**Kick-off: progressive stamping die for crimp terminals**

Our harness customers want their own 2.8 mm tab terminals, made on presses they already have. We will offer a progressive stamping die, built to order, about 20 a year. Each stroke must finish one open-barrel terminal, left on its carrier for reeling and plating.

**Product to be stamped**
- Brass strip 20 x 0.5 mm, shear strength 340 MPa, pitch 8 mm, carrier along one edge.
- Tab 2.8 x 0.5 mm; wire up to 1.6 mm over the insulation. Wire barrel serrated.
- Burr no higher than 0.05 mm.

**Press and feeder (fixed)**
- 250 kN; stroke set between 20 and 40 mm; shut height 160 to 210 mm.
- Bolster and ram give 330 x 450 mm. Both have size 18 T-slots, parallel to the strip and 250 mm apart, for M16 bolts.
- Scrap falls through a central bolster opening, 60 mm wide and 260 mm along the strip.
- The roll feeder pushes the strip and needs at least 150 degrees of crank angle, even at the shortest stroke.
- The press has a 24 V stop input, but finishes the stroke it is in.

**Targets**
- At least 180 strokes a minute, with only a film of light oil on the guides each shift.
- 800,000 strokes between sharpenings.
- A misfed strip must signal the press, and the die must survive that stroke.
- The halves must not close the wrong way round.
- For sharpening, the toolroom must reach every edge without losing the punches' alignment. A damaged edge must not cost a whole plate.
- At most 130 kg complete, handled by hoist with M12 eye bolts.
- Works cost below 18,000 euros a die.

The press enclosure does the guarding. Processes and suppliers are open.

# The design

**What 0.5 mm brass asks for**

Force is the easy part. Piercing and trimming one terminal cuts about 80 mm of edge, so 80 x 0.5 x 340 = 13.6 kN; I carry 14. I allow 3 kN for coining the serrations and 3.5 kN for springs. The total of 20.5 kN is 8% of the press. There is no need to stagger the punches, so the trimming punches share one length.

Alignment is the hard part. A low burr wants a small, even gap, and I choose 0.035 mm a side, 7% of the thickness. A 3 mm punch shank standing 31.5 mm out of its holder has a side stiffness of about 80 N/mm, so under 3 N would use up that gap. The punches must be guided close to the strip.

**Stripper and guides**

A fixed stripper could guide them too, but the strip must rise to pass the forming station, so it would lie loose while it is cut. I use a sprung stripper that clamps the strip first. Eight springs, each 3.5 mm wire and 18 mm outside, are fitted 8 mm shorter than free. At about 38 N/mm each they give 2.4 kN at landing and 3.5 kN at the bottom. The lifter springs take 0.4 kN of that.

The stripper places the punches, with 0.015 mm of play a side; in the holder they float 0.03 mm, so the two plates do not fight. Four 16 mm pins pressed into the stripper roll on balls in bushes in the die plate. Their tails slide in self-lubricating bronze bushes in the holder.

For the main guides I compare plain bushes with ball cages. At 40 mm stroke and 180 a minute the ram peaks at 0.38 m/s. Plain bushes can run at that, but they need play, and more than a film of oil a shift. Balls preloaded by 0.015 mm have no play. I take four 30 mm posts with 3 mm balls in bought cages. The bushes reach the posts 64 mm above the bottom, so a 40 mm stroke never leaves the guides, and at the bottom 13 of the 17 ball rows are in the bush. The cages travel half as far as the ram. One post stands 4 mm nearer the middle than its partner, so a half turned round will not go on.

**Getting the strip through**

The stations are pierce, pilot, sense, coin, four trims, a 90 degree vee and the final U. The forming cheeks stand 1.8 mm above the die, so the strip lifts 2.5 mm and clears them by 0.7 mm. Twelve hollow lifters and a larger coned one at the entry carry it. Lipped guides hold it in a track 20.2 mm wide; past the tab punch the left wall moves in with the new edge.

Six pilots, 1.48 mm in 1.5 mm holes, correct the feed. The first works one pitch after piercing. The bending punches sit in the stripper and bend as it lands.

For misfeeds, a 1.3 mm pin stands 5 mm out of the stripper. If it finds no hole it is pushed back, and its 30 degree cone drives a rod 1 mm onto a switch. The switch is fully pressed when the ram is 9.3 mm from the bottom; the pilots touch the strip at 8 mm. The press will finish the stroke anyway, so each pilot can retreat 2 mm against a spring of 14 to 25 N. Rigid pilots would have to punch their own holes.

The pin also decides the feeder's time. It is clear of the lifted strip from 11 mm above the bottom, which at 20 mm stroke leaves 169 degrees.

**Plates, edges and the cost aim**

One solid die plate with all the edges in it would be simplest. But it is 310 x 140 x 18 mm, 6 kg of hardened D2, and one chip would scrap it. I put the cutting edges and the forming cheeks in three inserts 26 mm wide, D2 at 60 HRC, in wire-cut windows with 0.003 mm a side. The trimming insert weighs under 0.4 kg. This serves both the cost aim and the edge requirement. The coining anvil is separate too.

Cutting openings have a 4 mm straight land over a wider relief, so grinding the face does not change their size. Hardened O1 backing plates lie behind die, punches and stripper.

The shoes are C45 plate, 400 x 290, 45 and 50 mm thick. At 20 a year a casting pattern is hard to pay back, so they are milled, ground and bored. Milling asks for round inside corners, and for the guide bores in one setting. The plates that locate are milled soft, hardened where they wear, ground, and wire-cut from one set of datums; threads go in before hardening. Shaped punches have one section up to a 4 mm heel, so the wire cuts them from ground blanks, and the side under the heel is ground back. Posts, pins, ball bushes and lifters are turned, hardened and ground. Springs are coiled. The tie straps are cut from flat bar, milled and painted. Cages, bronze bushes, round punches, screws, dowels and the switch are bought.

The 0.1 mm bite of the serrations should not depend on the press setting, so four pairs of 45 mm stop posts meet at the bottom: 45 + 90 + 50 = 185 mm shut.

**Assembly**

Posts go into the lower shoe, then backing, die plate with its entry lifter, dowels and screws. Inserts, anvil, strip guides and supports follow; lifters and springs enter from below. Cages and stoppers go on the posts, and a tie strap is screwed across each end of the lower shoe. The stripper is built up with its pins, pilots and bending punches, and the punch holder with its punches. The holder and its backing are screwed to the upper shoe, and the stripper is hung on six shoulder bolts. The bronze bushes are bonded with the stripper's pins in them. The main and inner ball bushes are bonded last and cure with the die shut, so they take their position from the posts and pins.

**Check against the brief**

- Strip, pitch and tab: met. The track takes 20 mm strip, the stations stand at whole and half multiples of the 8 mm pitch, and the tab is 8 - 5.2 = 2.8 mm wide.
- One terminal a stroke, on its carrier: met; the strip moves one pitch a stroke, and no station cuts the terminal off its carrier.
- Wire 1.6 mm over insulation: not shown; the U is 1.6 mm inside, which leaves the largest wire no clearance. If it does not lie in freely at the crimping trial, the bend punch and its U must be made wider. Crimp quality to be tested.
- Serrated wire barrel: met, with two grooves 0.1 mm deep.
- Burr 0.05 mm: to be tested. With punch and insert play all one way, the gap still keeps 0.035 - 0.015 - 0.006 = 0.014 mm, before position errors. These must be added up before release, and stay below that.
- Press force: met, 20.5 of 250 kN. Stroke 20 to 40 mm: met.
- Shut height: met, 185 mm. Footprint: met, 290 x 436 mm with the tie straps parked.
- T-slots: met; the 18 mm shoe slots take M16 bolts 250 mm apart.
- Scrap opening: met; the chutes lie within 14 mm of the centre line and 115 mm of the middle.
- Feeder angle: met, 169 degrees at the shortest stroke.
- 180 strokes a minute on a film of oil: to be tested.
- 800,000 strokes between sharpenings: to be tested.
- Misfeed signal: met in geometry, 1.3 mm before the pilots touch. Surviving the stroke: to be tested.
- One way round: met.
- Access for sharpening: met. Stripper bolts and spring plugs come out through the shoe's back, so the dowelled holder stays put. Strip guides and anvil lift off with their dowels.
- Damaged edge: met by the inserts.
- Mass: met, 113 kg. M12 eye bolts: met. An eye's ring reaches 27 mm down, so the lower threads stand 28 mm above the bolster face; at 23 mm the die would have to come off its blocks without the hoist. The lower half, 53 kg, would fall out of a die hung from its upper eyes, so two 25 x 6 mm straps tie the halves through the M12 threads in their long sides, with under 0.3 kN on each. A slot gives each strap 6 mm, because the stripper springs keep a resting die at least 3 mm open. While the die works, the straps are parked across the ends of the lower shoe. They are red, because the first stroke would tear off a strap left on the sides.
- Cost: not costed; quotes and shop hours must be summed against the 18,000 euros before release. Inserts, plate shoes and catalogue parts serve it.

Some weak spots stay open. The tab's tip is chamfered in plan only, not in thickness, so insertion force needs a trial. Wire and insulation barrels share one U. The stripper has only 1.5 mm of travel in reserve, so three slugs stacked on the strip would bottom it; if slugs come up in the trial, its backing plate must be made thinner. And the inner ball bushes carry their load below the part of them that is bonded, so their bending there has to be calculated and counted with the position errors.

design.py (build123d, millimetres) builds the pieces and their assembly, and ends with product, the parts list, where each made piece names the folder of its shop programs. Its other words: bodies: what moves as one, the first standing still; joins: how the copies of a body hold; joints: a tree, each at 0 in the pose drawn; after: joints that move first; holds_by: the pair that keeps a setting, or hand, or load; loose: taken away before the rest moves; stops: copies that meet at the end of a range; followers: pushed along until they touch; springs: their two ends; order: each copy with the way it comes from, and how far; show: about six seconds of the product at work; part_of: the larger machine; yearly: how many are made in a year; spec: the ratings, loads, sizes and flows of such a product; turn: leaves its place by turning; tolerances: datums, sizes and fits that matter, by piece. Part 1 of 2:

FILE: design.py
"""Four-post progressive die for a 2.8 x 0.5 crimp tab, lying open: lower half at left, upper half on its back.

The strip runs toward -y: pierce, pilot, sense, coin, trim four times, pre-bend, bend.
Pieces of both halves are built as they stand in the press, with z = 0 on their underside.
"""
from functools import cache
from math import atan2, degrees, radians, sqrt, tan

from build123d import *


def pairs(x, *ys):
    """Places on both sides of the strip."""
    return [(side * x, y) for y in ys for side in (-1, 1)]


# Threads: pitch, tap drill, clearance hole, socket head, hexagon key
PITCH_OF = {3: 0.5, 4: 0.7, 5: 0.8, 8: 1.25, 12: 1.75, 20: 1.5}
CORE = {3: 2.5, 4: 3.3, 5: 4.2, 8: 6.8, 12: 10.2, 20: 18.5}
CLEAR = {3: 3.4, 4: 4.5, 8: 9, 12: 13.5}
HEAD = {3: 5.5, 4: 7, 8: 13, 12: 18}
KEY = {3: 2.5, 4: 3, 8: 6, 12: 10}
CBORE_D, CSINK_D, SUNK_HEAD_D = 14, 18, 17.9  # for M8
TIGHT, POST_TIGHT, BOND, PLAY = 0.02, 0.04, 0.03, 0.03  # press, bonded and running fits, on the shaft
LEAD_IN, EDGE = 1, 0.5  # chamfers on large and small round pieces
BREAK = 0.3  # on the plates' edges
ROOT_R, UNDERCUT_W = 0.5, 2  # roots of hardened pieces, and run-outs at ground shoulders

# Shoes
SHOE_W, SHOE_L, LOWER_T, UPPER_T = 290, 400, 45, 50
SHOE_CORNER, SHOE_EDGE = 3, 1
APART = 300  # between the middles of the halves on the bench
CLAMP_Y, LEDGE_T = 80, 25
RECESS_W, RECESS_DEEP, RECESS_ANGLE, RECESS_R, MOUTH_R = 88, 51, 30, 20, 10
SLOT_W, SLOT_DEEP, SLOT_R = 18, 40, 5  # open slots for the M16 bolts of a bolster with T-slot 18, DIN 650
EYE_M, EYE_X, EYE_DEEP, EYE_DOWN, EYE_CSINK = 12, 65, 22, 17, 14  # for M12 eye bolts, DIN 580, whose rings reach 27 down and clear the bolster
STOPS = pairs(129, 184, -184)
STOP_D, STOP_H, STOP_FLOOR, STOP_THREAD = 28, 45, 18, 16
LEAD_W, LEAD_DEEP = 2, 0.5  # groove for the setter's lead wire
TIE_W, TIE_T = 25, 6  # straps that tie the halves through their side threads for the hoist
TIE_SLACK = 2 * (EYE_X - STOP_H - EYE_DOWN)  # the slot reaches from the threads of the shut die to those for parking

# Main ball guides
POST_X, POST_Y, POST_OFFSET = 100, 150, 4  # one post is offset, so that the upper half goes on one way round only
POSTS = [(-POST_X, POST_Y), (POST_X - POST_OFFSET, POST_Y), *pairs(POST_X, -POST_Y)]
POST_D, POST_SEAT, POST_H = 30, 44, 132  # die post 30, the diameter of DIN 9825
COLLAR_D, COLLAR_H = 40, 6
BALL_D, CAGE_GAP, BALL_ROW = 3, 0.4, 4
CAGE_H, CAGE_BALLS = 75, 16
PRELOAD = 0.015  # of the balls, on the diameter
BUSH_BORE = POST_D + 2 * BALL_D - PRELOAD
BUSH_D, BUSH_H = 48, 22
BUSH_SEAT_D, BUSH_SEAT = 45, 48
CAP_D, CAP_H, DISH_D, DISH_DEEP, CAP_BORE = 35, 3, 28, 1.5, 9.5
STEM_D, STEM_L, STEM_FLOOR, STEM_HOLE, CAP_RISE = 12, 40, 4, 5.5, 25  # the stopper slides in the post
STEM_PLAY, POST_BORE_DEEP, POST_THREAD = 0.2, STEM_L + 1, 10

# Plates
PLATE_W, PLATE_L = 140, 310
DIE_BACK_T, DIE_T = 12, 18
PUNCH_BACK_T, HOLDER_T, GAP, STRIPPER_BACK_T, STRIPPER_T = 10, 20, 5, 10, 18
DIE_Z = LOWER_T + DIE_BACK_T
DIE_TOP = DIE_Z + DIE_T
PUNCH_BACK_Z = UPPER_T + PUNCH_BACK_T  # the upper plates' working faces, from the shoe's back
HOLDER_Z = PUNCH_BACK_Z + HOLDER_T
STRIPPER_BACK_Z = HOLDER_Z + GAP + STRIPPER_BACK_T
STRIPPER_Z = STRIPPER_BACK_Z + STRIPPER_T
SHUT = LOWER_T + 2 * STOP_H + UPPER_T
TRAVEL = DIE_TOP + STRIPPER_Z - SHUT  # of the stripper, with no strip in the die
PLATE_SCREWS, DOWELS = pairs(58, 142, 70, 0, -70, -142), pairs(58, 50, -54)
DOWEL_D, DOWEL_BORE, DOWEL_SLIP = 8.01, 8, 8.025  # dowel 8 m6: tight in the shoes' H6, a slip fit in die plate and holder
DOWEL_POSITION = 0.01  # the zone that the jig grinder holds
DOWEL_L, DOWEL_SUNK, SHOE_GRIP = 50, 2, 25  # the screws come from the shoes' backs
DOWEL_PASS, DOWEL_DEEP, KNOCK_OUT = 8.3, 22.5, 7.6  # the dowels place the backing plates too; a step keeps them in
WINDOW, WINDOW_R = (42, 64, -39, -19), 0.5  # x0, x1, y0, y1
SIDE_Y, SIDE_M, END_M, SIDE_DEEP = 83, 5, 8, 8  # threads for handles
PRY_Y, PRY_L, PRY_W, PRY_DEEP = -27, 20, 8, 2

# Inner ball guides
PINS = pairs(49, 120, -100)
PIN_D, PIN_OUT, CENTRE_D = 16, 57, 4
PIN_SEAT, PIN_COLLAR_D, PIN_COLLAR_H, PIN_TAIL = 16.1, 20, 4, 35  # the ball track passes freely through the seat
TAIL_PLAY = 0.01  # a third of the punches' play in the stripper
INNER_BORE, INNER_BUSH_D = PIN_D + 2 * BALL_D - PRELOAD, 28
INNER_BUSH_H, BUSH_PASS = 45, INNER_BUSH_D + 1  # it reaches into the shoe, and holds all the balls with the die shut
RUN_IN, RUN_IN_L = 0.3, 2  # the taper that leads the balls into their preload
INNER_CAGE_H, INNER_CAGE_OUT, INNER_BALLS = 30, 15, 10
WELL_D, WELL_FLOOR, WELL_VENT = 23, 5, 9  # spring wells in the lower shoe
GRIP_L, GRIP = 3, 0.4  # the spring's end coils grip the cage's neck and the foot of the well, and so keep the cage
HOLDER_BUSH_D, HOLDER_BUSH_H = 22, 20

# Strip and stations: brass 20 x 0.5, carrier on the +x side
STRIP_W, STRIP_T, FEED, LIFT = 20, 0.5, 8, 2.5
CUT_GAP, PUNCH_PLAY, ENTRY = 0.035, 0.015, 1.5  # a side; entry into the die
HOLDER_PLAY = 0.03  # a side: the punches float in the holder, and the stripper alone places them
LAND, RELIEF, PUNCH_R = 4, 0.3, 0.2
CARRIER_X, PIERCE_Y, SENSE_Y = 8.5, 14 * FEED, 12 * FEED
TIP_X, TAB_Y = -9, -4.5 * FEED  # the tab punch cuts the strip's left edge back to the tabs' tips
PILOT_HOLE, DETENT_HOLE = 1.5, 1.3
PIERCED = {(CARRIER_X, PIERCE_Y): PILOT_HOLE, (-7.4, PIERCE_Y): DETENT_HOLE}
PILOTS = [(CARRIER_X, n * FEED) for n in (13, 5, 0, -3, -13, -18)]
SENSOR = (CARRIER_X, SENSE_Y)
BARREL_X = (0.8, 6.2)
PUNCHES = {  # station, and half the section as (x, half width), from the side of the heel
    "Coining punch": (8 * FEED, [(0.5, 2), (4, 2)]),
    "Link punch": (6.5 * FEED, [(7, 3.2), (6, 3.2), (6, 0.6), (4.2, 0.6)]),
    "Wing punch": (3.5 * FEED, [(4.5, 3.2), (3.5, 3.2), (3.5, 1.2), (0.7, 1.2)]),
    "Neck punch": (1.5 * FEED, [(1, 3.2), (-0.5, 3.2), (-0.5, 1.8), (-2.3, 1.8)]),
    "Tab punch": (TAB_Y, [(-10.3, 4.2), (TIP_X, 4.2), (TIP_X, 3.2), (-8.4, 2.6), (-2, 2.6)]),
    "Prebend punch": (-7 * FEED, [(x, 3) for x in BARREL_X]),
    "Bend punch": (-10 * FEED, [(x, 3) for x in BARREL_X]),
}
TRIMS = ["Link punch", "Wing punch", "Neck punch", "Tab punch"]
HELD = ["Coining punch", *TRIMS]  # in the holder
BENDS = ["Prebend punch", "Bend punch"]  # in the stripper
PUNCH_L = SHUT - DIE_TOP - PUNCH_BACK_Z + ENTRY
RIB_XS, RIB_W, RIB_H, RIB_BITE = (1.7, 2.8), 0.3, 0.4, 0.1  # serrations in the wire barrel
COIN_L = PUNCH_L - ENTRY - STRIP_T + RIB_BITE
HEEL_OUT, HEEL_W, HEEL_H, HEEL_SEAT = 1.5, 3, 4, 5
BARREL_R, CHEEK_H, CHEEK_L, CHEEK_R = 0.8, 1.8, 7, 0.4
FORM_PLAY = 0.03  # a side, so that the U does not iron thick strip
SHANK_D, ROUND_HEAD_D, ROUND_HEAD_H, ROUND_SEAT = 3, 5, 3, 5.5  # piercing punches, ISO 8020
POINT_L, POINT_GUIDE, SHANK_PASS = 8, 3.5, 3.3  # the stripper guides their points and clears their shanks
PILOT_D, PILOT_OUT, PILOT_NOSE, PILOT_GUIDE = PILOT_HOLE - 0.02, 2, 1.2, 9
PILOT_HEAD_D, PILOT_HEAD_H, PILOT_SEAT, PILOT_POCKET = 4, 2, 4.5, 7  # on a misfed strip the pilots give way against springs
PILOT_BACK = PILOT_GUIDE + PILOT_HEAD_H
PILOT_CLEAR, SLUG_D, CHUTE_D = 1.6, 3, 5

# Die inserts and lifters
INSERT_W, INSERT_R, INSERT_PLAY = 26, 2, 0.003  # a side; the wire skims each insert to its measured window
INSERTS = {"Piercing insert": (74, 120), "Trimming insert": (-44, 58), "Forming insert": (-88, -48)}
CHUTES = {"Link punch": 9, "Wing punch": 9, "Neck punch": 8.5, "Tab punch": 14}
ANVIL_Y, ANVIL_L, ANVIL_W, ANVIL_T, ANVIL_R = 65, 88, 10, 6, 3.5
ANVIL_SCREWS, ANVIL_DOWELS, ANVIL_JACKS = pairs(38, ANVIL_Y), pairs(31, ANVIL_Y), pairs(18, ANVIL_Y)
EJECTORS = [(x, PUNCHES["Bend punch"][0]) for x in (-2, CARRIER_X)]  # lifters that push the barrel out of the U by both ends
LIFTERS = [SENSOR, *PILOTS[1:], (-6, 80), (-6, 40), (-6, 0), (CARRIER_X, -62), *EJECTORS]  # hollow, for the pins that dip into them
LIFTER_D, LIFTER_GUIDE, LIFTER_HEAD_D, LIFTER_HEAD_H = 4.5, 8, 6, 3
ENTRY_LIFTER, ENTRY_D, ENTRY_HEAD_D, ENTRY_CONE = (0, 131), 12, 14, 30  # its cone picks a new strip's end up from the die's face
LIFTER_SPRINGS = [*LIFTERS, ENTRY_LIFTER]
LIFTER_Z = DIE_TOP - LIFTER_GUIDE - LIFTER_HEAD_H
GRUB_L, GRUB_Z, GRUB_THREAD = 8, 10, 14

# Strip guides: side, from y, to y, x of the lip's edge, y of screws, y of dowels
GUIDE_X, GUIDE_T, GUIDE_SCREW_X, GUIDE_R, GUIDE_END = 22, 5, 17, 0.5, 180
TRACK_W, TRACK_H = STRIP_W + 0.2, LIFT + 2 * STRIP_T
BEVEL, MOUTH = (1, 2, 1), (2.5, 7, 1)  # lead-ins of walls and lips: aside, along and up
SUPPORT_T, SUPPORT_Y = 5, 169
RAMP_L, CREST_L = 7, 3  # the entry support rises to the feed line
SMALL_DOWEL, SMALL_BORE, SMALL_SLIP = 3.005, 2.995, 3.01  # dowel 3 m6: tight in guides and anvil, and lifts off with them
SMALL_SLOT = 3.5  # of each pair, one stands in a slot that points at the other
ANVIL_BORE = 3  # the same dowel in the hard anvil
GUIDE_DOWEL_L, SUPPORT_DOWEL_L, GUIDE_THREAD = 12, 8, 10
GUIDES = {
    "Entry guide left": (-1, 120, GUIDE_END, -1.5, (138, SUPPORT_Y), (127, 149)),
    "Entry guide right": (1, 120, GUIDE_END, 1.5, (138,), (127, 149, SUPPORT_Y)),
    "Pilot guide left": (-1, 71, 106, -1.5, (89,), (76, 99)),
    "Pilot guide right": (1, 71, 106, 1.5, (89,), (76, 99)),
    "Trim guide left": (-1, -9, 59, -1.5, (46, 4), (14, 36)),
    "Trim guide right": (1, -9, 59, 1.5, (46, 4), (14, 36)),
    "Form guide left": (-1, -122, -9.5, 0.5, (-20, -113), (-46, -100)),
    "Form guide right": (1, -100, -9.5, 6.5, (-20, -92), (-44, -68)),
    "Exit guide left": (-1, -GUIDE_END, -131, 0.5, (-143,), (-136, -150, -SUPPORT_Y)),
    "Exit guide right": (1, -GUIDE_END, -117, 6.5, (-123, -148, -SUPPORT_Y), (-130, -141)),
}
GUIDE_SCREWS = [(g[0] * GUIDE_SCREW_X, y) for g in GUIDES.values() for y in g[4] if abs(y) < PLATE_L / 2]
GUIDE_DOWELS = {(g[0] * GUIDE_SCREW_X, y): name for name, g in GUIDES.items() for y in g[5] if abs(y) < PLATE_L / 2}
GUIDE_SLOTS = [(g[0] * GUIDE_SCREW_X, g[5][0]) for g in GUIDES.values()]
GUIDE_HOLES = [place for place in GUIDE_DOWELS if place not in GUIDE_SLOTS]
SLITS = [(-9, 1, y, y + 2) for y in (-154, -163)]

# Stripper: its channel clears the guides, and its pads (x0, x1, y0, y1) reach through them to the strip
CHANNEL_X, CHANNEL_DEEP, CHANNEL_R, PAD_PLAY = 23, 7, 1.6, 0.5
PADS = [
    (-1, 1, 0, 170), (2.5, 4.5, -170, -24),  # ribs
    (-CHANNEL_X, CHANNEL_X, 107, 119), (-CHANNEL_X, CHANNEL_X, 60, 70),  # bridges
    (-8, CHANNEL_X, -116, -101), (-CHANNEL_X, 4.5, -130, -123),
    (-6, 6, 146, 150), (-7, 7, 119, 135), (-1, 11, 93, 107), (-11, 11, 77.5, 82.5),  # piercing and piloting
    (-9, 9, 47.5, 60), (-9, 11, 37.5, 42.5), (-9, 9, 23.5, 32.5), (-9, 11, 6.5, 16.5),  # trimming
    (-9, 11, -2.5, 2.5), (-9, 11, -26.5, -21.5), (-12, 11, -41.5, -30.5),
    (-8, 11, -64, -48), (-8, 11, -88, -72), (2.5, 11, -146.5, -141.5),  # bending and exit
]
WING_GROOVE, WING_DEEP, WING_R = (0.5, 6.3, -160, -44), 4, 2.5
ENTRY_RELIEF, ENTRY_DEEP = (-12, 12, 137, 165), 2  # room for the clamped strip to rise to its support
STRIPPER_INSERTS = {"Piercing stripper insert": (88, 122), "Trimming stripper insert": (-45, 74)}
STRIPPER_INSERT_W, LUG_W, LUG_OUT, LUG_SEAT = 28, 8, 2, 10  # the backing plate traps a lug at each end
HEAD_RELIEF_D, HEAD_RELIEF, ANVIL_RELIEF = 8, 10, 5
VENT_D = 4.5
VENTS = pairs(44, -129, -76, -14, 41) + pairs(35, -85, 80) + pairs(28, 130) + ANVIL_DOWELS
BOLTS = pairs(37, 142, 0, -142)
STRIPPER_SCREWS = pairs(37, 54, -54) + pairs(58, 47, -56)
BOLT_HOLE, BOLT_HEAD_HOLE, PIN_HOLE = 10.5, 17, 17
SPRINGS = pairs(24, 112, 28, -28, -112)
PLUG_M, PLUG_H, PLUG_Z, PLUG_THREAD = 20, 12, 13, 18

# Misfeed detector: the pin's cone pushes the rod onto the switch, whose own spring pushes it back.
# The two-core stop lead belongs to the press and is clipped to its ram
SENSE_D, SENSE_BORE, SENSE_BACK, SENSE_SEAT, SENSE_OUT = 6, 6.2, 52, 74, 5
SENSE_POINT, SENSE_POINT_L, SENSE_GUIDE = 1.3, 20, 1.35
SENSE_STROKE = SENSE_OUT + TRAVEL + STRIP_T
ROD_D, ROD_SLOT, ROD_STROKE, PLUNGER_OUT = 4, 4.2, 1, 3
CONE_ANGLE, SENSE_NECK = 30, SENSE_D - 2 * ROD_STROKE  # the switch is fully pressed before the pilots reach the strip
CONE_L = ROD_STROKE / tan(radians(CONE_ANGLE))
ROD_Z, ROD_TIP = PUNCH_BACK_Z + ROD_SLOT / 2, ROD_D - 2 * CONE_L
ROD_L = PLATE_W / 2 - PLUNGER_OUT + CARRIER_X - SENSE_NECK / 2
SWITCH_L, SWITCH_H, SWITCH_T, SWITCH_GRIP, SWITCH_OFF = 22, 16, 12, 10, 3
SWITCH_HOLES = pairs(7, -7)  # along the holder's side and up it, from the plunger

CAGE_Z = LOWER_T + POST_H + CAP_RISE - CAGE_H
INNER_CAGE_Z = DIE_TOP + INNER_CAGE_OUT - INNER_CAGE_H
COILS = {  # wire, outside, active coils, free and fitted length
    "Cage spring": (2.2, 35, 6, 80, CAGE_Z - LOWER_T - COLLAR_H),
    "Inner cage spring": (1.3, 21, 10, 59, INNER_CAGE_Z + GRIP_L - WELL_FLOOR),
    "Stripper spring": (3.5, 18, 13, 80, HOLDER_Z + GAP - PLUG_Z),
    "Lifter spring": (1, 6, 24, 61, LIFTER_Z - GRUB_Z),
    "Sensor spring": (0.6, 6, 18, 47, SENSE_BACK - GRUB_Z),
    "Pilot spring": (0.7, 4, 12, 16.5, STRIPPER_T + PILOT_POCKET - PILOT_BACK),
}
INNER_WIRE, INNER_COIL = COILS["Inner cage spring"][:2]
WELL_FOOT_D, CAGE_NECK_D = INNER_COIL - GRIP, INNER_COIL - 2 * INNER_WIRE + GRIP

ON_FLOOR = (Align.CENTER, Align.CENTER, Align.MIN)
SLUG_HOLES = [*PIERCED, PILOTS[0]]


def holes(places, d, z0, z1):
    with Locations(*[(x, y, min(z0, z1)) for x, y in places]):
        Cylinder(d / 2, abs(z1 - z0), align=ON_FLOOR, mode=Mode.SUBTRACT)


def drill_depth(m, thread):
    return thread + round(3 * PITCH_OF[m])


def tapped(mouths, m, thread):
    """Blind threads; a mouth is a point and the way in."""
    with Locations(*[Plane(at, z_dir=way) for at, way in mouths]):
        Cylinder(m / 2, thread, align=ON_FLOOR, mode=Mode.SUBTRACT)
        Cylinder(CORE[m] / 2, drill_depth(m, thread), align=ON_FLOOR, mode=Mode.SUBTRACT)


def side_mouths(width, z, *ys):
    return [((x, y, z), (-x / abs(x), 0, 0)) for x, y in pairs(width / 2, *ys)]


def eye_mouths(z):
    ends = [((x, y, z), (0, -y / abs(y), 0)) for x, y in pairs(EYE_X, SHOE_L / 2, -SHOE_L / 2)]
    return ends + side_mouths(SHOE_W, z, 0)


STRIPPER_MOUTHS = side_mouths(PLATE_W, STRIPPER_T / 2, SIDE_Y, -SIDE_Y)
HOLDER_MOUTHS = side_mouths(PLATE_W, HOLDER_T / 2, -SIDE_Y)
END_MOUTHS = [((0, PLATE_L / 2, HOLDER_T / 2), (0, -1, 0))]
SWITCH_MOUTHS = [((-PLATE_W / 2, SENSE_Y + u, HOLDER_Z - ROD_Z + v), (1, 0, 0)) for u, v in SWITCH_HOLES]


def patch(x0, x1, y0, y1, grow=0, r=0):
    """A rectangle's corners as (x, y, radius)."""
    return [(x0 - grow, y0 - grow, r), (x1 + grow, y0 - grow, r), (x1 + grow, y1 + grow, r), (x0 - grow, y1 + grow, r)]


def outline(corners):
    """A face from corners (x, y, radius)."""
    with BuildSketch() as sketch:
        with BuildLine():
            Polyline([corner[:2] for corner in corners], close=True)
        make_face()
        for x, y, r in corners:
            if r:
                fillet(sketch.vertices().sort_by_distance((x, y, 0))[0], r)
    face = sketch.face()
    return face if face.normal_at().Z > 0 else -face


def section_corners(name):
    y, half = PUNCHES[name]
    return [(x, y + h, PUNCH_R) for x, h in half] + [(x, y - h, PUNCH_R) for x, h in reversed(half)]


def section(name, grow=0):
    """A shaped punch's section at its station, or an opening larger all round."""
    with BuildSketch() as sketch:
        add(outline(section_corners(name)))
        if grow:
            offset(amount=grow)
    return sketch.face()


def relief(name):
    """The opening that lets a punch or its slugs pass freely."""
    y, half = PUNCHES[name]
    xs, widths = zip(*half)
    return patch(min(xs), max(xs), y - max(widths), y + max(widths), RELIEF, 0.5)


def middle(name):
    y, half = PUNCHES[name]
    return (half[0][0] + half[-1][0]) / 2, y


def heel_at(name):
    y, half = PUNCHES[name]
    return half[0][0], y


def window(name, grow=0):
    """The opening for an insert, in die plate or stripper."""
    width, ends = (INSERT_W, INSERTS[name]) if name in INSERTS else (STRIPPER_INSERT_W, STRIPPER_INSERTS[name])
    return patch(-width / 2, width / 2, *ends, grow, INSERT_R)


def insert_outline(name):
    return window(name, -INSERT_PLAY)


def insert_at(place, inserts):
    return next((name for name, (y0, y1) in inserts.items() if y0 < place[1] < y1), None)


def within(name, places, inserts=INSERTS):
    """The places that lie in an insert, or with None in the plate itself."""
    return [place for place in places if insert_at(place, inserts) == name]


def shoe_foot():
    """A shoe's outline at its back, with the bolt slots."""
    with BuildSketch() as sketch:
        RectangleRounded(SHOE_W, SHOE_L, SHOE_CORNER)
        with Locations(*pairs(SHOE_W / 2, CLAMP_Y, -CLAMP_Y)):
            SlotOverall(2 * SLOT_DEEP, SLOT_W, mode=Mode.SUBTRACT)
        fillet([v for v in sketch.vertices() if abs(v.X) > SHOE_W / 2 - 1 and abs(v.Y) < CLAMP_Y + SLOT_W], SLOT_R)
    return sketch.face()


def shoe_deck():
    """A shoe's outline at its working face, with the recesses for the nuts."""
    with BuildSketch() as sketch:
        RectangleRounded(SHOE_W, SHOE_L, SHOE_CORNER)
        for x, y in pairs((SHOE_W - RECESS_DEEP) / 2, CLAMP_Y, -CLAMP_Y):
            with Locations((x, y)):
                Trapezoid(RECESS_W, RECESS_DEEP, 90 - RECESS_ANGLE, rotation=90 if x > 0 else -90, mode=Mode.SUBTRACT)
        fillet([v for v in sketch.vertices() if abs(v.X) < SHOE_W / 2 - 2 * SHOE_CORNER], RECESS_R)
        fillet([v for v in sketch.vertices() if abs(v.X) > SHOE_W / 2 - 1 and abs(v.Y) < CLAMP_Y + RECESS_W], MOUTH_R)
    return sketch.face()


def shoe_blank(thickness):
    """What both shoes share, lying on its back."""
    with BuildPart() as shoe:
        extrude(shoe_foot(), LEDGE_T)
        extrude(Pos(0, 0, LEDGE_T) * shoe_deck(), thickness - LEDGE_T)
        levels = shoe.edges().group_by(Axis.Z)
        chamfer(levels[0] + levels[-1], SHOE_EDGE)
        eyes = eye_mouths(thickness - EYE_DOWN)
        tapped(eyes, EYE_M, EYE_DEEP)
        with Locations(*[Plane(at, z_dir=way) for at, way in eyes]):
            Cone(EYE_CSINK / 2, 0, EYE_CSINK / 2, align=ON_FLOOR, mode=Mode.SUBTRACT)
        tapped([((x, y, thickness), (0, 0, -1)) for x, y in STOPS], 8, STOP_THREAD)
    return shoe.part


def make_lower_shoe():
    with BuildPart() as shoe:
        add(shoe_blank(LOWER_T))
        holes(POSTS, POST_D, 0, LOWER_T)
        holes(DOWELS, KNOCK_OUT, 0, LOWER_T)
        holes(DOWELS, DOWEL_BORE, LOWER_T - DOWEL_DEEP, LOWER_T)
        holes(PLATE_SCREWS, CLEAR[8], 0, LOWER_T)
        holes(PLATE_SCREWS, CBORE_D, 0, LOWER_T - SHOE_GRIP)
        holes(PINS, BUSH_PASS, DIE_TOP - INNER_BUSH_H, LOWER_T)
        holes(PINS, WELL_D, WELL_FLOOR + GRIP_L, LOWER_T)
        holes(PINS, WELL_FOOT_D, WELL_FLOOR, LOWER_T)
        holes(PINS, WELL_VENT, 0, WELL_FLOOR)
        holes(LIFTER_SPRINGS, CORE[8], 0, LOWER_T)
        holes(LIFTER_SPRINGS, 8, 0, GRUB_THREAD)
        holes(SLUG_HOLES, CHUTE_D, 0, LOWER_T)
        for name, d in CHUTES.items():
            holes([middle(name)], d, 0, LOWER_T)
    return shoe.part


def make_upper_shoe():
    with BuildPart() as shoe:
        add(Pos(0, 0, UPPER_T) * Rot(180, 0, 0) * shoe_blank(UPPER_T))
        holes(POSTS, BUSH_SEAT_D, 0, UPPER_T)
        holes(DOWELS, KNOCK_OUT, 0, UPPER_T)
        holes(DOWELS, DOWEL_BORE, 0, DOWEL_DEEP)
        holes(PLATE_SCREWS, CLEAR[8], 0, UPPER_T)
        holes(PLATE_SCREWS, CBORE_D, SHOE_GRIP, UPPER_T)
        holes(BOLTS, BOLT_HEAD_HOLE, 0, UPPER_T)
        holes(SPRINGS, CORE[PLUG_M], 0, UPPER_T)
        holes(SPRINGS, PLUG_M, UPPER_T - PLUG_THREAD, UPPER_T)
        holes([SENSOR], CORE[8], 0, UPPER_T)
        holes([SENSOR], 8, UPPER_T - GRUB_THREAD, UPPER_T)
    return shoe.part


def plate_outline():
    with BuildSketch() as sketch:
        Rectangle(PLATE_W, PLATE_L)
        chamfer(sketch.vertices(), BREAK)
    return sketch.face()


def plate_blank(thickness):
    with BuildPart() as plate:
        extrude(plate_outline(), thickness)
        levels = plate.edges().group_by(Axis.Z)
        chamfer(levels[0] + levels[-1], BREAK)
    return plate.part


def make_die_backing():
    with BuildPart() as plate:
        add(plate_blank(DIE_BACK_T))
        holes(PLATE_SCREWS, CLEAR[8], 0, DIE_BACK_T)
        holes(DOWELS, DOWEL_PASS, 0, DIE_BACK_T)
        holes(PINS, BUSH_PASS, 0, DIE_BACK_T)
        holes(LIFTER_SPRINGS, CORE[8], 0, DIE_BACK_T)
        holes(SLUG_HOLES, CHUTE_D - 1, 0, DIE_BACK_T)
        for name, d in CHUTES.items():
            holes([middle(name)], d - 0.5, 0, DIE_BACK_T)
    return plate.part


def lifter_holes(name):
    holes(within(name, LIFTERS), LIFTER_D, 0, DIE_T)
    holes(within(name, LIFTERS), CORE[8], 0, DIE_T - LIFTER_GUIDE)


def dowel_slot(x, y, width, length):
    return patch(x - width / 2, x + width / 2, y - length / 2, y + length / 2, r=1)


ANVIL_BOX = (-ANVIL_L / 2, ANVIL_L / 2, ANVIL_Y - ANVIL_W / 2, ANVIL_Y + ANVIL_W / 2)
ANVIL, ANVIL_POCKET = patch(*ANVIL_BOX, -0.1, ANVIL_R), patch(*ANVIL_BOX, 0, ANVIL_R)
DOWEL_SLOTS = [dowel_slot(*place, SMALL_SLIP, SMALL_SLOT) for place in GUIDE_SLOTS] + [dowel_slot(*ANVIL_DOWELS[0], SMALL_SLOT, SMALL_SLIP)]
PRY_NOTCHES = [Pos(p) * RectangleRounded(2 * PRY_W, PRY_L, 3.5).face() for p in pairs(PLATE_W / 2, PRY_Y)]
ROD_GROOVE = patch(-PLATE_W / 2 - 5, CARRIER_X + 1, SENSE_Y - ROD_SLOT / 2, SENSE_Y + ROD_SLOT / 2)


def make_die_plate():
    with BuildPart() as plate:
        add(plate_blank(DIE_T))
        extrude([outline(patch(*WINDOW, r=WINDOW_R)), *[outline(window(name)) for name in INSERTS]], DIE_T, mode=Mode.SUBTRACT)
        extrude(Pos(0, 0, DIE_T) * outline(ANVIL_POCKET), -ANVIL_T, mode=Mode.SUBTRACT)
        holes(PINS, INNER_BUSH_D, 0, DIE_T)
        holes(PLATE_SCREWS, 8, 0, DIE_T)
        holes(DOWELS, DOWEL_SLIP, 0, DIE_T)
        holes(GUIDE_SCREWS, CORE[4], 0, DIE_T)
        holes(GUIDE_SCREWS, 4, DIE_T - GUIDE_THREAD, DIE_T)
        holes(ANVIL_SCREWS, 4, 0, DIE_T)
        holes(GUIDE_HOLES + ANVIL_DOWELS[1:], SMALL_SLIP, 0, DIE_T)
        extrude([outline(slot) for slot in DOWEL_SLOTS], DIE_T, mode=Mode.SUBTRACT)
        holes([ENTRY_LIFTER], ENTRY_D, 0, DIE_T)
        holes([ENTRY_LIFTER], ENTRY_HEAD_D + 1, 0, DIE_T - LIFTER_GUIDE)
        lifter_holes(None)
    return plate.part


def make_piercing_insert():
    with BuildPart() as insert:
        extrude(outline(insert_outline("Piercing insert")), DIE_T)
        lifter_holes("Piercing insert")
        holes(SLUG_HOLES, SLUG_D, 0, DIE_T - LAND)
        holes(PILOTS[:1], PILOT_CLEAR, 0, DIE_T)
        for place, d in PIERCED.items():
            holes([place], d + 2 * CUT_GAP, 0, DIE_T)
    return insert.part


def make_trimming_insert():
    with BuildPart() as insert:
        extrude(outline(insert_outline("Trimming insert")), DIE_T)
        lifter_holes("Trimming insert")
        for name in TRIMS:  # a straight land over a relief, in place of the usual taper
            extrude(section(name, CUT_GAP), DIE_T, mode=Mode.SUBTRACT)
            extrude(outline(relief(name)), DIE_T - LAND, mode=Mode.SUBTRACT)
    return insert.part


def form_profile():
    """The forming insert's top in y and z: raised cheeks with a U, and with a vee of 90 degrees."""
    r, top, half = BARREL_R + STRIP_T, DIE_T + CHEEK_H, CHEEK_L / 2
    point = DIE_T - r * (sqrt(2) - 1)
    vee = [(point - top, top, CHEEK_R), (0, point, r), (top - point, top, CHEEK_R)]
    wall = r + FORM_PLAY
    u = [(-wall, top, CHEEK_R), (-wall, DIE_T, r - 0.1), (wall, DIE_T, r - 0.1), (wall, top, CHEEK_R)]
    return [(PUNCHES[name][0] + y, z, radius) for name, groove in (("Bend punch", u), ("Prebend punch", vee))
            for y, z, radius in [(-half, DIE_T, PUNCH_R), (-half, top, CHEEK_R), *groove, (half, top, CHEEK_R), (half, DIE_T, PUNCH_R)]]


def form_waste():
    """What is cut from the forming insert's top: across the strip (y, z), and along it (x, z)."""
    y0, y1 = INSERTS["Forming insert"]
    over = DIE_T + CHEEK_H + 2
    across = [(y0 - 3, over, 0), (y0 - 3, DIE_T, 0), *form_profile(), (y1 + 3, DIE_T, 0), (y1 + 3, over, 0)]
    return across, [patch(-INSERT_W, BARREL_X[0], DIE_T, over), patch(BARREL_X[1], INSERT_W, DIE_T, over)]


def make_forming_insert():
    across, along = form_waste()
    with BuildPart() as insert:
        extrude(outline(insert_outline("Forming insert")), DIE_T + CHEEK_H)
        extrude(Plane.YZ * outline(across), INSERT_W, both=True, mode=Mode.SUBTRACT)
        extrude([Plane.XZ * outline(side) for side in along], PLATE_L, both=True, mode=Mode.SUBTRACT)
        lifter_holes("Forming insert")
    return insert.part


def make_anvil():
    with BuildPart() as anvil:
        extrude(outline(ANVIL), ANVIL_T)
        holes(ANVIL_SCREWS, CLEAR[4], 0, ANVIL_T)
        holes(ANVIL_DOWELS, ANVIL_BORE, 0, ANVIL_T)
        holes(ANVIL_JACKS, 4, 0, ANVIL_T)  # threads to jack it out
    return anvil.part


def guide_plan(name):
    """A guide's outline, notched for the stripper's pads."""
    side, y0, y1, lip, _, _ = GUIDES[name]
    with BuildSketch() as sketch:
        add(outline(patch(*sorted((lip, side * GUIDE_X)), y0, y1)))
        add([outline(patch(*pad, PAD_PLAY)) for pad in PADS], mode=Mode.SUBTRACT)
        add([outline(patch(*slit)) for slit in SLITS], mode=Mode.SUBTRACT)
    return sketch.face()


def guide_corners(name):
    return [((edge @ 0).X, (edge @ 0).Y, GUIDE_R) for edge in guide_plan(name).outer_wire().order_edges()]


def track(side, y):
    """The track's section in x and z; past the tab punch its left wall follows the tabs' tips."""
    half = TRACK_W / 2 - (STRIP_W / 2 + TIP_X if side < 0 and y < TAB_Y else 0)
    return patch(-half, half, -TRACK_H, TRACK_H, r=ROOT_R)


def lead_ins(name):
    """For each edge that faces the oncoming strip: the plan of its bevel (x0, x1, y0, y1), and the slope."""
    plan, found = guide_plan(name), []
    for edge in plan.edges().filter_by(Axis.X):
        (x0, y, _), (x1, _, _) = sorted(map(tuple, edge.vertices()))
        if plan.is_inside(edge.center() - Vector(0, GUIDE_R)) and min(abs(x0), abs(x1)) < TRACK_W / 2:
            slope = MOUTH if y > PLATE_L / 2 else BEVEL
            found.append(((x0, x1, y - slope[1], y + GUIDE_R), slope))
    return found


def bevel(side, plan, slope):
    aside, along, up = slope
    with BuildPart() as waste:
        extrude(Pos(0, plan[2]) * (Plane.XZ * outline(track(side, plan[2]))), 2 * along, dir=(side * aside, along, up))
        extrude(outline(patch(*plan)), GUIDE_T, mode=Mode.INTERSECT)
    return waste.part


def make_guide(name):
    side, y0, y1, _, screws, dowels = GUIDES[name]
    with BuildPart() as guide:
        extrude(outline(guide_corners(name)), GUIDE_T)
        for end, way in ((y0, -1), (y1, 1)):
            extrude(Pos(0, TAB_Y) * (Plane.XZ * outline(track(side, end))), SHOE_L, dir=(0, way, 0), mode=Mode.SUBTRACT)
        add([bevel(side, *lead_in) for lead_in in lead_ins(name)], mode=Mode.SUBTRACT)
        holes([(side * GUIDE_SCREW_X, y) for y in screws], CLEAR[4], 0, GUIDE_T)
        holes([(side * GUIDE_SCREW_X, y) for y in dowels], SMALL_BORE, 0, GUIDE_T)
    return guide.part


SUPPORT = patch(-GUIDE_X, GUIDE_X, PLATE_L / 2, GUIDE_END, r=GUIDE_R)
RAMP = [(GUIDE_END - back, SUPPORT_T + up, 0) for back, up in ((0, 0), (RAMP_L, LIFT), (RAMP_L + CREST_L, LIFT), (2 * RAMP_L + CREST_L, 0))]


def make_exit_support():
    with BuildPart() as support:
        extrude(outline(SUPPORT), SUPPORT_T)
        holes([(-GUIDE_SCREW_X, SUPPORT_Y)], 4, 0, SUPPORT_T)
        holes([(GUIDE_SCREW_X, SUPPORT_Y)], SMALL_SLIP, 0, SUPPORT_T)
    return support.part


def make_strip_support():
    with BuildPart() as support:
        add(make_exit_support())
        extrude(Plane.YZ * outline(RAMP), STRIP_W / 2, both=True)
    return support.part


def make_punch_backing():
    with BuildPart() as plate:
        add(plate_blank(PUNCH_BACK_T))
        holes(PLATE_SCREWS, CLEAR[8], 0, PUNCH_BACK_T)
        holes(DOWELS, DOWEL_PASS, 0, PUNCH_BACK_T)
        holes(BOLTS, BOLT_HOLE, 0, PUNCH_BACK_T)
        holes(PINS, PIN_HOLE, 0, PUNCH_BACK_T)
        holes(SPRINGS, CORE[PLUG_M], 0, PUNCH_BACK_T)
        holes([SENSOR], CORE[8], 0, PUNCH_BACK_T)
    return plate.part


def make_punch_holder():
    with BuildPart() as plate:
        add(plate_blank(HOLDER_T))
        holes(PLATE_SCREWS, 8, 0, HOLDER_T)
        holes(DOWELS, DOWEL_SLIP, 0, HOLDER_T)
        holes(BOLTS, BOLT_HOLE, 0, HOLDER_T)
        holes(PINS, HOLDER_BUSH_D, 0, HOLDER_T)
        holes(SPRINGS, CORE[PLUG_M], 0, HOLDER_T)
        extrude([section(name, HOLDER_PLAY) for name in HELD], HOLDER_T, mode=Mode.SUBTRACT)
        holes(map(heel_at, HELD), HEEL_SEAT, HOLDER_T - HEEL_H, HOLDER_T)
        holes(PIERCED, SHANK_D + 2 * HOLDER_PLAY, 0, HOLDER_T)
        holes([SENSOR], SHANK_D, 0, HOLDER_T)
        holes(PIERCED, ROUND_SEAT, HOLDER_T - ROUND_HEAD_H, HOLDER_T)
        holes([SENSOR], SENSE_BORE, HOLDER_Z - SENSE_SEAT, HOLDER_T)
        extrude(Pos(0, 0, HOLDER_T) * outline(ROD_GROOVE), -ROD_SLOT, mode=Mode.SUBTRACT)
        tapped(HOLDER_MOUTHS, SIDE_M, SIDE_DEEP)
        tapped(END_MOUTHS, END_M, SIDE_DEEP)
        tapped(SWITCH_MOUTHS, 3, SIDE_DEEP)
    return plate.part


def make_stripper_backing():
    with BuildPart() as plate:
        add(plate_blank(STRIPPER_BACK_T))
        with Locations(*[(x, y, STRIPPER_BACK_T) for x, y in STRIPPER_SCREWS]):
            CounterSinkHole(CLEAR[8] / 2, CSINK_D / 2, counter_sink_angle=90)
        holes(BOLTS, BOLT_HOLE, 0, STRIPPER_BACK_T)
        holes(PINS, PIN_HOLE, 0, STRIPPER_BACK_T)
        holes([*PIERCED, SENSOR], SHANK_D + 1, 0, STRIPPER_BACK_T)
        holes(PILOTS, PILOT_SEAT, 0, PILOT_POCKET)
        extrude([outline(relief(name)) for name in HELD], STRIPPER_BACK_T, mode=Mode.SUBTRACT)
        extrude([Pos(0, 0, STRIPPER_BACK_T) * notch for notch in PRY_NOTCHES], -PRY_DEEP, mode=Mode.SUBTRACT)
    return plate.part


def channel():
    with BuildSketch() as sketch:
        Rectangle(2 * CHANNEL_X, PLATE_L + 10)
        add([outline(patch(*pad)) for pad in PADS], mode=Mode.SUBTRACT)
        rounded = [face.fillet_2d(CHANNEL_R, face.vertices()) for face in sketch.faces()]
    return rounded


def recess(faces, depth):
    """A room above z = 0, with its roots rounded for the quench."""
    with BuildPart() as room:
        extrude(faces, depth, dir=(0, 0, 1))
        fillet(room.edges().group_by(Axis.Z)[-1], ROOT_R)
    return room.part


@cache
def stripper_blank():
    """What the stripper and its inserts share: channel, pads and pilot bores."""
    with BuildPart() as plate:
        add(plate_blank(STRIPPER_T))
        add(recess(channel(), CHANNEL_DEEP), mode=Mode.SUBTRACT)
        add(recess(outline(patch(*WING_GROOVE, r=WING_R)), WING_DEEP), mode=Mode.SUBTRACT)
        holes(GUIDE_SCREWS, HEAD_RELIEF_D, 0, HEAD_RELIEF)
        holes(PILOTS, PILOT_HOLE, 0, PILOT_GUIDE)
        holes(PILOTS, PILOT_SEAT, PILOT_GUIDE, STRIPPER_T)
    return plate.part


LUGS = [(0, y) for ends in STRIPPER_INSERTS.values() for y in ends]


def make_stripper():
    with BuildPart() as plate:
        add(stripper_blank())
        extrude([outline(window(name)) for name in STRIPPER_INSERTS], STRIPPER_T, mode=Mode.SUBTRACT)
        holes(LUGS, LUG_SEAT, STRIPPER_T - HEEL_H, STRIPPER_T)
        extrude(outline(patch(*ENTRY_RELIEF)), ENTRY_DEEP, mode=Mode.SUBTRACT)
        holes(ANVIL_SCREWS, HEAD_RELIEF_D, 0, ANVIL_RELIEF)
        holes(VENTS, VENT_D, 0, STRIPPER_T)
        holes(BOLTS + STRIPPER_SCREWS, 8, 0, STRIPPER_T)
        holes(PINS, PIN_SEAT, 0, STRIPPER_T)
        holes(PINS, PIN_COLLAR_D + 1, STRIPPER_T - PIN_COLLAR_H, STRIPPER_T)
        extrude([section(name, PUNCH_PLAY) for name in BENDS], STRIPPER_T, mode=Mode.SUBTRACT)
        holes(map(heel_at, BENDS), HEEL_SEAT, STRIPPER_T - HEEL_H, STRIPPER_T)
        tapped(STRIPPER_MOUTHS, SIDE_M, SIDE_DEEP)
    return plate.part


def stripper_insert(name):
    with BuildPart() as insert:
        add(stripper_blank())
        extrude(outline(insert_outline(name)), STRIPPER_T, mode=Mode.INTERSECT)
        with Locations(*[(0, y, STRIPPER_T - HEEL_H) for y in STRIPPER_INSERTS[name]]):
            Box(LUG_W, 2 * LUG_OUT, HEEL_H, align=ON_FLOOR)
    return insert.part


def make_piercing_stripper_insert():
    with BuildPart() as insert:
        add(stripper_insert("Piercing stripper insert"))
        for place, d in PIERCED.items():
            holes([place], d + 2 * PUNCH_PLAY, 0, POINT_GUIDE)
        holes(PIERCED, SHANK_PASS, POINT_GUIDE, STRIPPER_T)
        holes([SENSOR], SENSE_GUIDE, 0, PILOT_GUIDE)
        holes([SENSOR], SHANK_PASS, PILOT_GUIDE, STRIPPER_T)
    return insert.part


def make_trimming_stripper_insert():
    with BuildPart() as insert:
        add(stripper_insert("Trimming stripper insert"))
        extrude([section(name, PUNCH_PLAY) for name in HELD], STRIPPER_T, mode=Mode.SUBTRACT)
    return insert.part


def punch_length(name):
    return STRIPPER_T if name in BENDS else PUNCH_L if name in TRIMS else COIN_L


def nose_waste(name):
    """What is cut from a bending punch's tip, in y and z."""
    y, r, out = PUNCHES[name][0], BARREL_R, 5
    point = -r * (sqrt(2) - 1)
    vee = [(-out, point + out, 0), (0, point, r), (out, point + out, 0)]
    u = [(-out, WING_DEEP, 0), (-r, WING_DEEP, 0.5), (-r, 0, r - 0.1), (r, 0, r - 0.1), (r, WING_DEEP, 0.5), (out, WING_DEEP, 0)]
    return [(y + v, z, radius) for v, z, radius in [*(u if name == "Bend punch" else vee), (out, -3, 0), (-out, -3, 0)]]


def rib_waste():
    """What is cut from the coining punch's tip, in x and z."""
    flanks = [-2, *[x + side * RIB_W / 2 for x in RIB_XS for side in (-1, 1)], 6]
    return [patch(x0, x1, -1, RIB_H, r=PUNCH_R) for x0, x1 in zip(flanks[::2], flanks[1::2])]


def make_punch(name):
    length = punch_length(name)
    with BuildPart() as punch:
        extrude(section(name), length)
        with Locations((*heel_at(name), length - HEEL_H)):
            outward = Align.MIN if heel_at(name) > middle(name) else Align.MAX
            Box(HEEL_OUT, HEEL_W, HEEL_H, align=(outward, Align.CENTER, Align.MIN))
        if name in BENDS:
            extrude(Plane.YZ * outline(nose_waste(name)), STRIP_W, both=True, mode=Mode.SUBTRACT)
        if name == "Coining punch":
            extrude([Plane.XZ * outline(gap) for gap in rib_waste()], PLATE_L, both=True, mode=Mode.SUBTRACT)
    return punch.part


def turned(profile):
    """A round piece from its half section, as (diameter, z)."""
    with BuildPart() as piece:
        with BuildSketch(Plane.XZ):
            Polygon(*[(d / 2, z) for d, z in profile], align=None)
        revolve(axis=Axis.Z)
    return piece.part


def undercut(d, shoulder, way):
    groove = Pos(d / 2 + ROOT_R, shoulder + way * UNDERCUT_W / 2) * outline(patch(0, 0, 0, 0, UNDERCUT_W / 2, ROOT_R))
    revolve(Plane.XZ * groove, Axis.Z, mode=Mode.SUBTRACT)


def make_guide_post():
    with BuildPart() as post:
        Cylinder(POST_D / 2, POST_H, align=ON_FLOOR)
        Cylinder(COLLAR_D / 2, COLLAR_H, align=ON_FLOOR)
        with Locations((0, 0, -POST_SEAT)):
            Cylinder((POST_D + POST_TIGHT) / 2, POST_SEAT, align=ON_FLOOR)
        rims = post.edges().filter_by(GeomType.CIRCLE).sort_by(Axis.Z)
        chamfer([rims[0], rims[-1]], LEAD_IN)
        undercut(POST_D, 0, -1)
        undercut(POST_D, COLLAR_H, 1)
        holes([(0, 0)], STEM_D, POST_H - POST_BORE_DEEP, POST_H)
        tapped([((0, 0, POST_H - POST_BORE_DEEP), (0, 0, -1))], 4, POST_THREAD)
    return post.part


def make_guide_bush():
    with BuildPart() as bush:
        Cylinder(BUSH_D / 2, BUSH_H, align=ON_FLOOR)
        Cylinder((BUSH_SEAT_D - BOND) / 2, BUSH_H + BUSH_SEAT, align=ON_FLOOR)
        Hole(BUSH_BORE / 2)
        rims = bush.edges().filter_by(GeomType.CIRCLE).group_by(Axis.Z)
        chamfer(rims[0] + rims[-1], LEAD_IN)
        undercut(BUSH_SEAT_D, BUSH_H, 1)
    return bush.part


def make_inner_bush():
    with BuildPart() as bush:
        Cylinder((INNER_BUSH_D - BOND) / 2, INNER_BUSH_H, align=ON_FLOOR)
        chamfer(bush.edges().sort_by(Axis.Z)[-1], EDGE)
        Hole(INNER_BORE / 2)
        chamfer(bush.edges().group_by(Axis.Z)[0], EDGE)
        with Locations((0, 0, INNER_BUSH_H - RUN_IN_L)):
            Cone(INNER_BORE / 2, INNER_BORE / 2 + RUN_IN, RUN_IN_L, align=ON_FLOOR, mode=Mode.SUBTRACT)
    return bush.part


PIN_BACK = PIN_OUT + STRIPPER_T


def make_inner_pin():
    with BuildPart() as pin:
        Cylinder(PIN_D / 2, PIN_OUT, align=ON_FLOOR)
        with Locations((0, 0, PIN_OUT)):
            Cylinder((PIN_SEAT + TIGHT) / 2, STRIPPER_T, align=ON_FLOOR)
        with Locations((0, 0, PIN_BACK - PIN_COLLAR_H)):
            Cylinder(PIN_COLLAR_D / 2, PIN_COLLAR_H, align=ON_FLOOR)
        with Locations((0, 0, PIN_BACK)):
            Cylinder((PIN_D - TAIL_PLAY) / 2, PIN_TAIL, align=ON_FLOOR)
        rims = pin.edges().filter_by(GeomType.CIRCLE).sort_by(Axis.Z)
        chamfer([rims[0], rims[-1]], LEAD_IN)
        undercut(PIN_D, PIN_BACK - PIN_COLLAR_H, -1)
        undercut(PIN_D, PIN_BACK, 1)
        Cone(CENTRE_D / 2, 0, CENTRE_D / 2 / tan(radians(30)), align=ON_FLOOR, mode=Mode.SUBTRACT)
    return pin.part


def make_cage_stopper():
    with BuildPart() as stopper:
        Cylinder(CAP_D / 2, CAP_H, align=ON_FLOOR)
        chamfer(stopper.edges().sort_by(Axis.Z)[-1], LEAD_IN)
        with Locations((0, 0, -STEM_L)):
            Cylinder((STEM_D - STEM_PLAY) / 2, STEM_L, align=ON_FLOOR)
        chamfer(stopper.edges().sort_by(Axis.Z)[0], EDGE)
        holes([(0, 0)], DISH_D, CAP_H - DISH_DEEP, CAP_H)
        holes([(0, 0)], CAP_BORE, STEM_FLOOR - STEM_L, CAP_H)
        Hole(STEM_HOLE / 2)
    return stopper.part


def make_stop_post():
    with BuildPart() as post:
        Cylinder(STOP_D / 2, STOP_H, align=ON_FLOOR)
        chamfer(post.edges().filter_by(GeomType.CIRCLE), LEAD_IN)
        with Locations((0, 0, STOP_H)):
            CounterBoreHole(CLEAR[8] / 2, CBORE_D / 2, STOP_H - STOP_FLOOR)
            Box(STOP_D, LEAD_W, 2 * LEAD_DEEP, mode=Mode.SUBTRACT)
    return post.part


def make_tie_strap():
    """The slot lets the tied halves stand apart on the stripper's springs."""
    with BuildPart() as strap:
        with BuildSketch():
            RectangleRounded(2 * EYE_X + TIE_W, TIE_W, SHOE_CORNER)
        extrude(amount=TIE_T)
        levels = strap.edges().group_by(Axis.Z)
        chamfer(levels[0] + levels[-1], BREAK)
        holes([(-EYE_X, 0)], CLEAR[EYE_M], 0, TIE_T)
        with BuildSketch():
            with Locations((EYE_X - TIE_SLACK / 2, 0)):
                SlotOverall(CLEAR[EYE_M] + TIE_SLACK, CLEAR[EYE_M])
        extrude(amount=TIE_T, mode=Mode.SUBTRACT)
    return strap.part


LIFTER_H = LIFTER_HEAD_H + LIFTER_GUIDE + LIFT
ENTRY_RIM = LIFTER_H - LIFT - 0.2  # the cone starts just under the die's face
ENTRY_TOP_D = ENTRY_D - PLAY - 2 * (LIFTER_H - ENTRY_RIM) / tan(radians(ENTRY_CONE))


def make_lifter():
    with BuildPart() as lifter:
        Cylinder(LIFTER_HEAD_D / 2, LIFTER_HEAD_H, align=ON_FLOOR)
        Cylinder((LIFTER_D - PLAY) / 2, LIFTER_H, align=ON_FLOOR)
        chamfer(lifter.edges().sort_by(Axis.Z)[-1], LEAD_IN)
        Hole(PILOT_CLEAR / 2)
    return lifter.part


def make_entry_lifter():
    with BuildPart() as lifter:
        Cylinder(ENTRY_HEAD_D / 2, LIFTER_HEAD_H, align=ON_FLOOR)
        Cylinder((ENTRY_D - PLAY) / 2, ENTRY_RIM, align=ON_FLOOR)
        with Locations((0, 0, ENTRY_RIM)):
            Cone((ENTRY_D - PLAY) / 2, ENTRY_TOP_D / 2, LIFTER_H - ENTRY_RIM, align=ON_FLOOR)
    return lifter.part


PILOT_POINT = [(0.7, -PILOT_OUT), (PILOT_D, PILOT_NOSE - PILOT_OUT), (PILOT_D, PILOT_GUIDE)]


def make_pilot():
    return turned([(0, -PILOT_OUT), *PILOT_POINT, (PILOT_HEAD_D, PILOT_GUIDE), (PILOT_HEAD_D, PILOT_BACK), (0, PILOT_BACK)])


def make_transfer_rod():
    return turned([(0, 0), (ROD_D, 0), (ROD_D, ROD_L - ROD_STROKE), (ROD_TIP, ROD_L), (0, ROD_L)])


def make_spring(name):
    wire, outside, _, _, fitted = COILS[name]
    with BuildPart() as spring:
        Cylinder(outside / 2, fitted, align=ON_FLOOR)
        Hole(outside / 2 - wire)
    return spring.part


# Bought parts
def make_ball_cage(shaft, height, per_row):
    rows = int(height / BALL_ROW) - 1
    balls = [Rot(0, 0, (k + row / 2) * 360 / per_row) * Pos((shaft + BALL_D) / 2, 0, height / 2 + (row - (rows - 1) / 2) * BALL_ROW)
             for row in range(rows) for k in range(per_row)]
    with BuildPart() as cage:
        Cylinder(shaft / 2 + BALL_D - CAGE_GAP, height, align=ON_FLOOR)
        Hole(shaft / 2 + CAGE_GAP)
        with Locations(*balls):
            Sphere(BALL_D / 2, rotation=(0, 0, 90))
    return cage.part


def make_inner_cage():
    with BuildPart() as cage:
        add(make_ball_cage(PIN_D, INNER_CAGE_H, INNER_BALLS))
        add(turned([(CAGE_NECK_D, 0), (WELL_D, 0), (WELL_D, GRIP_L), (CAGE_NECK_D, GRIP_L)]), mode=Mode.SUBTRACT)
    return cage.part


def make_holder_bush():
    with BuildPart() as bush:
        Cylinder((HOLDER_BUSH_D - BOND) / 2, HOLDER_BUSH_H, align=ON_FLOOR)
        Hole(PIN_D / 2)
        chamfer(bush.edges().filter_by(GeomType.CIRCLE), EDGE)
    return bush.part


def hexagon(key, z, depth):
    """The room for a key, from z down."""
    with BuildPart() as socket:
        with BuildSketch(Plane.XY.offset(z)):
            RegularPolygon(key / 2, 6, major_radius=False)
        extrude(amount=-depth)
    return socket.part


def make_cap_screw(m, length):
    with BuildPart() as screw:
        add(turned([(0, -length), (m - 0.8, -length), (m, 0.4 - length), (m, 0), (HEAD[m], 0), (HEAD[m], 0.9 * m), (0.9 * HEAD[m], m), (0, m)]))
        add(hexagon(KEY[m], m, 0.55 * m), mode=Mode.SUBTRACT)
    return screw.part

def make_countersunk_screw(m=8, length=20, head=SUNK_HEAD_D):
    with BuildPart() as screw:
        add(turned([(0, -length), (m, -length), (m, (m - head) / 2), (head, 0), (0, 0)]))
        add(hexagon(5, 0, 3), mode=Mode.SUBTRACT)
    return screw.part


def make_shoulder_screw(d, length, m, thread, head, height):
    with BuildPart() as screw:
        add(turned([(0, -length - thread), (m, -length - thread), (m, -length), (d, -length), (d, 0), (head, 0), (head, height), (0, height)]))
        add(hexagon(d / 2, height, height / 2), mode=Mode.SUBTRACT)
    return screw.part


def make_plug(m, length):
    with BuildPart() as plug:
        add(turned([(0, -length), (m - 1.2, -length), (m, 0.6 - length), (m, 0), (0, 0)]))
        add(hexagon(m / 2, 0, 0.4 * length), mode=Mode.SUBTRACT)
    return plug.part


def make_dowel(d, length):
    with BuildPart() as dowel:
        Cylinder(d / 2, length, align=ON_FLOOR)
        chamfer(dowel.edges().filter_by(GeomType.CIRCLE), d / 10)
    return dowel.part


def make_piercing_punch(d):
    neck = PUNCH_L - ROUND_HEAD_H
    return turned([(0, 0), (d, 0), (d, POINT_L), (SHANK_D, POINT_L + 3), (SHANK_D, neck), (ROUND_HEAD_D, neck), (ROUND_HEAD_D, PUNCH_L), (0, PUNCH_L)])


def make_sensing_pin():
    """z = 0 is its back end, under the spring."""
    land, shank = SENSE_D, SHANK_D - PLAY
    tip, seat, rod = SENSE_BACK - STRIPPER_Z - SENSE_OUT, SENSE_BACK - SENSE_SEAT, SENSE_BACK - ROD_Z
    point = [(0.5, tip), (SENSE_POINT, tip + 1), (SENSE_POINT, tip + SENSE_POINT_L), (shank, tip + SENSE_POINT_L + 2)]
    groove = [(land, rod - ROD_D / 2), (SENSE_NECK, rod - ROD_TIP / 2), (SENSE_NECK, rod + 3), (land, rod + 3)]
    return turned([(0, tip), *point, (shank, seat), (land, seat), *groove, (land, 0), (0, 0)])


def make_switch():
    """z = 0 is its mounting face; two tabs take the press's stop lead."""
    with BuildPart() as switch:
        with Locations((0, -SWITCH_OFF)):
            Box(SWITCH_L, SWITCH_H, SWITCH_T, align=ON_FLOOR)
        fillet(switch.edges().filter_by(Axis.Z), 2)
        with Locations(*[(x, -SWITCH_OFF - SWITCH_H / 2, SWITCH_T / 2) for x in (-3, 3)]):
            Box(0.5, 10, 2.8)
        holes(SWITCH_HOLES, CLEAR[3], 0, SWITCH_T)
        holes(SWITCH_HOLES, 6, SWITCH_GRIP, SWITCH_T)
        holes([(0, 0)], 3.1, 0, 5 + ROD_STROKE + 0.5)
    return switch.part
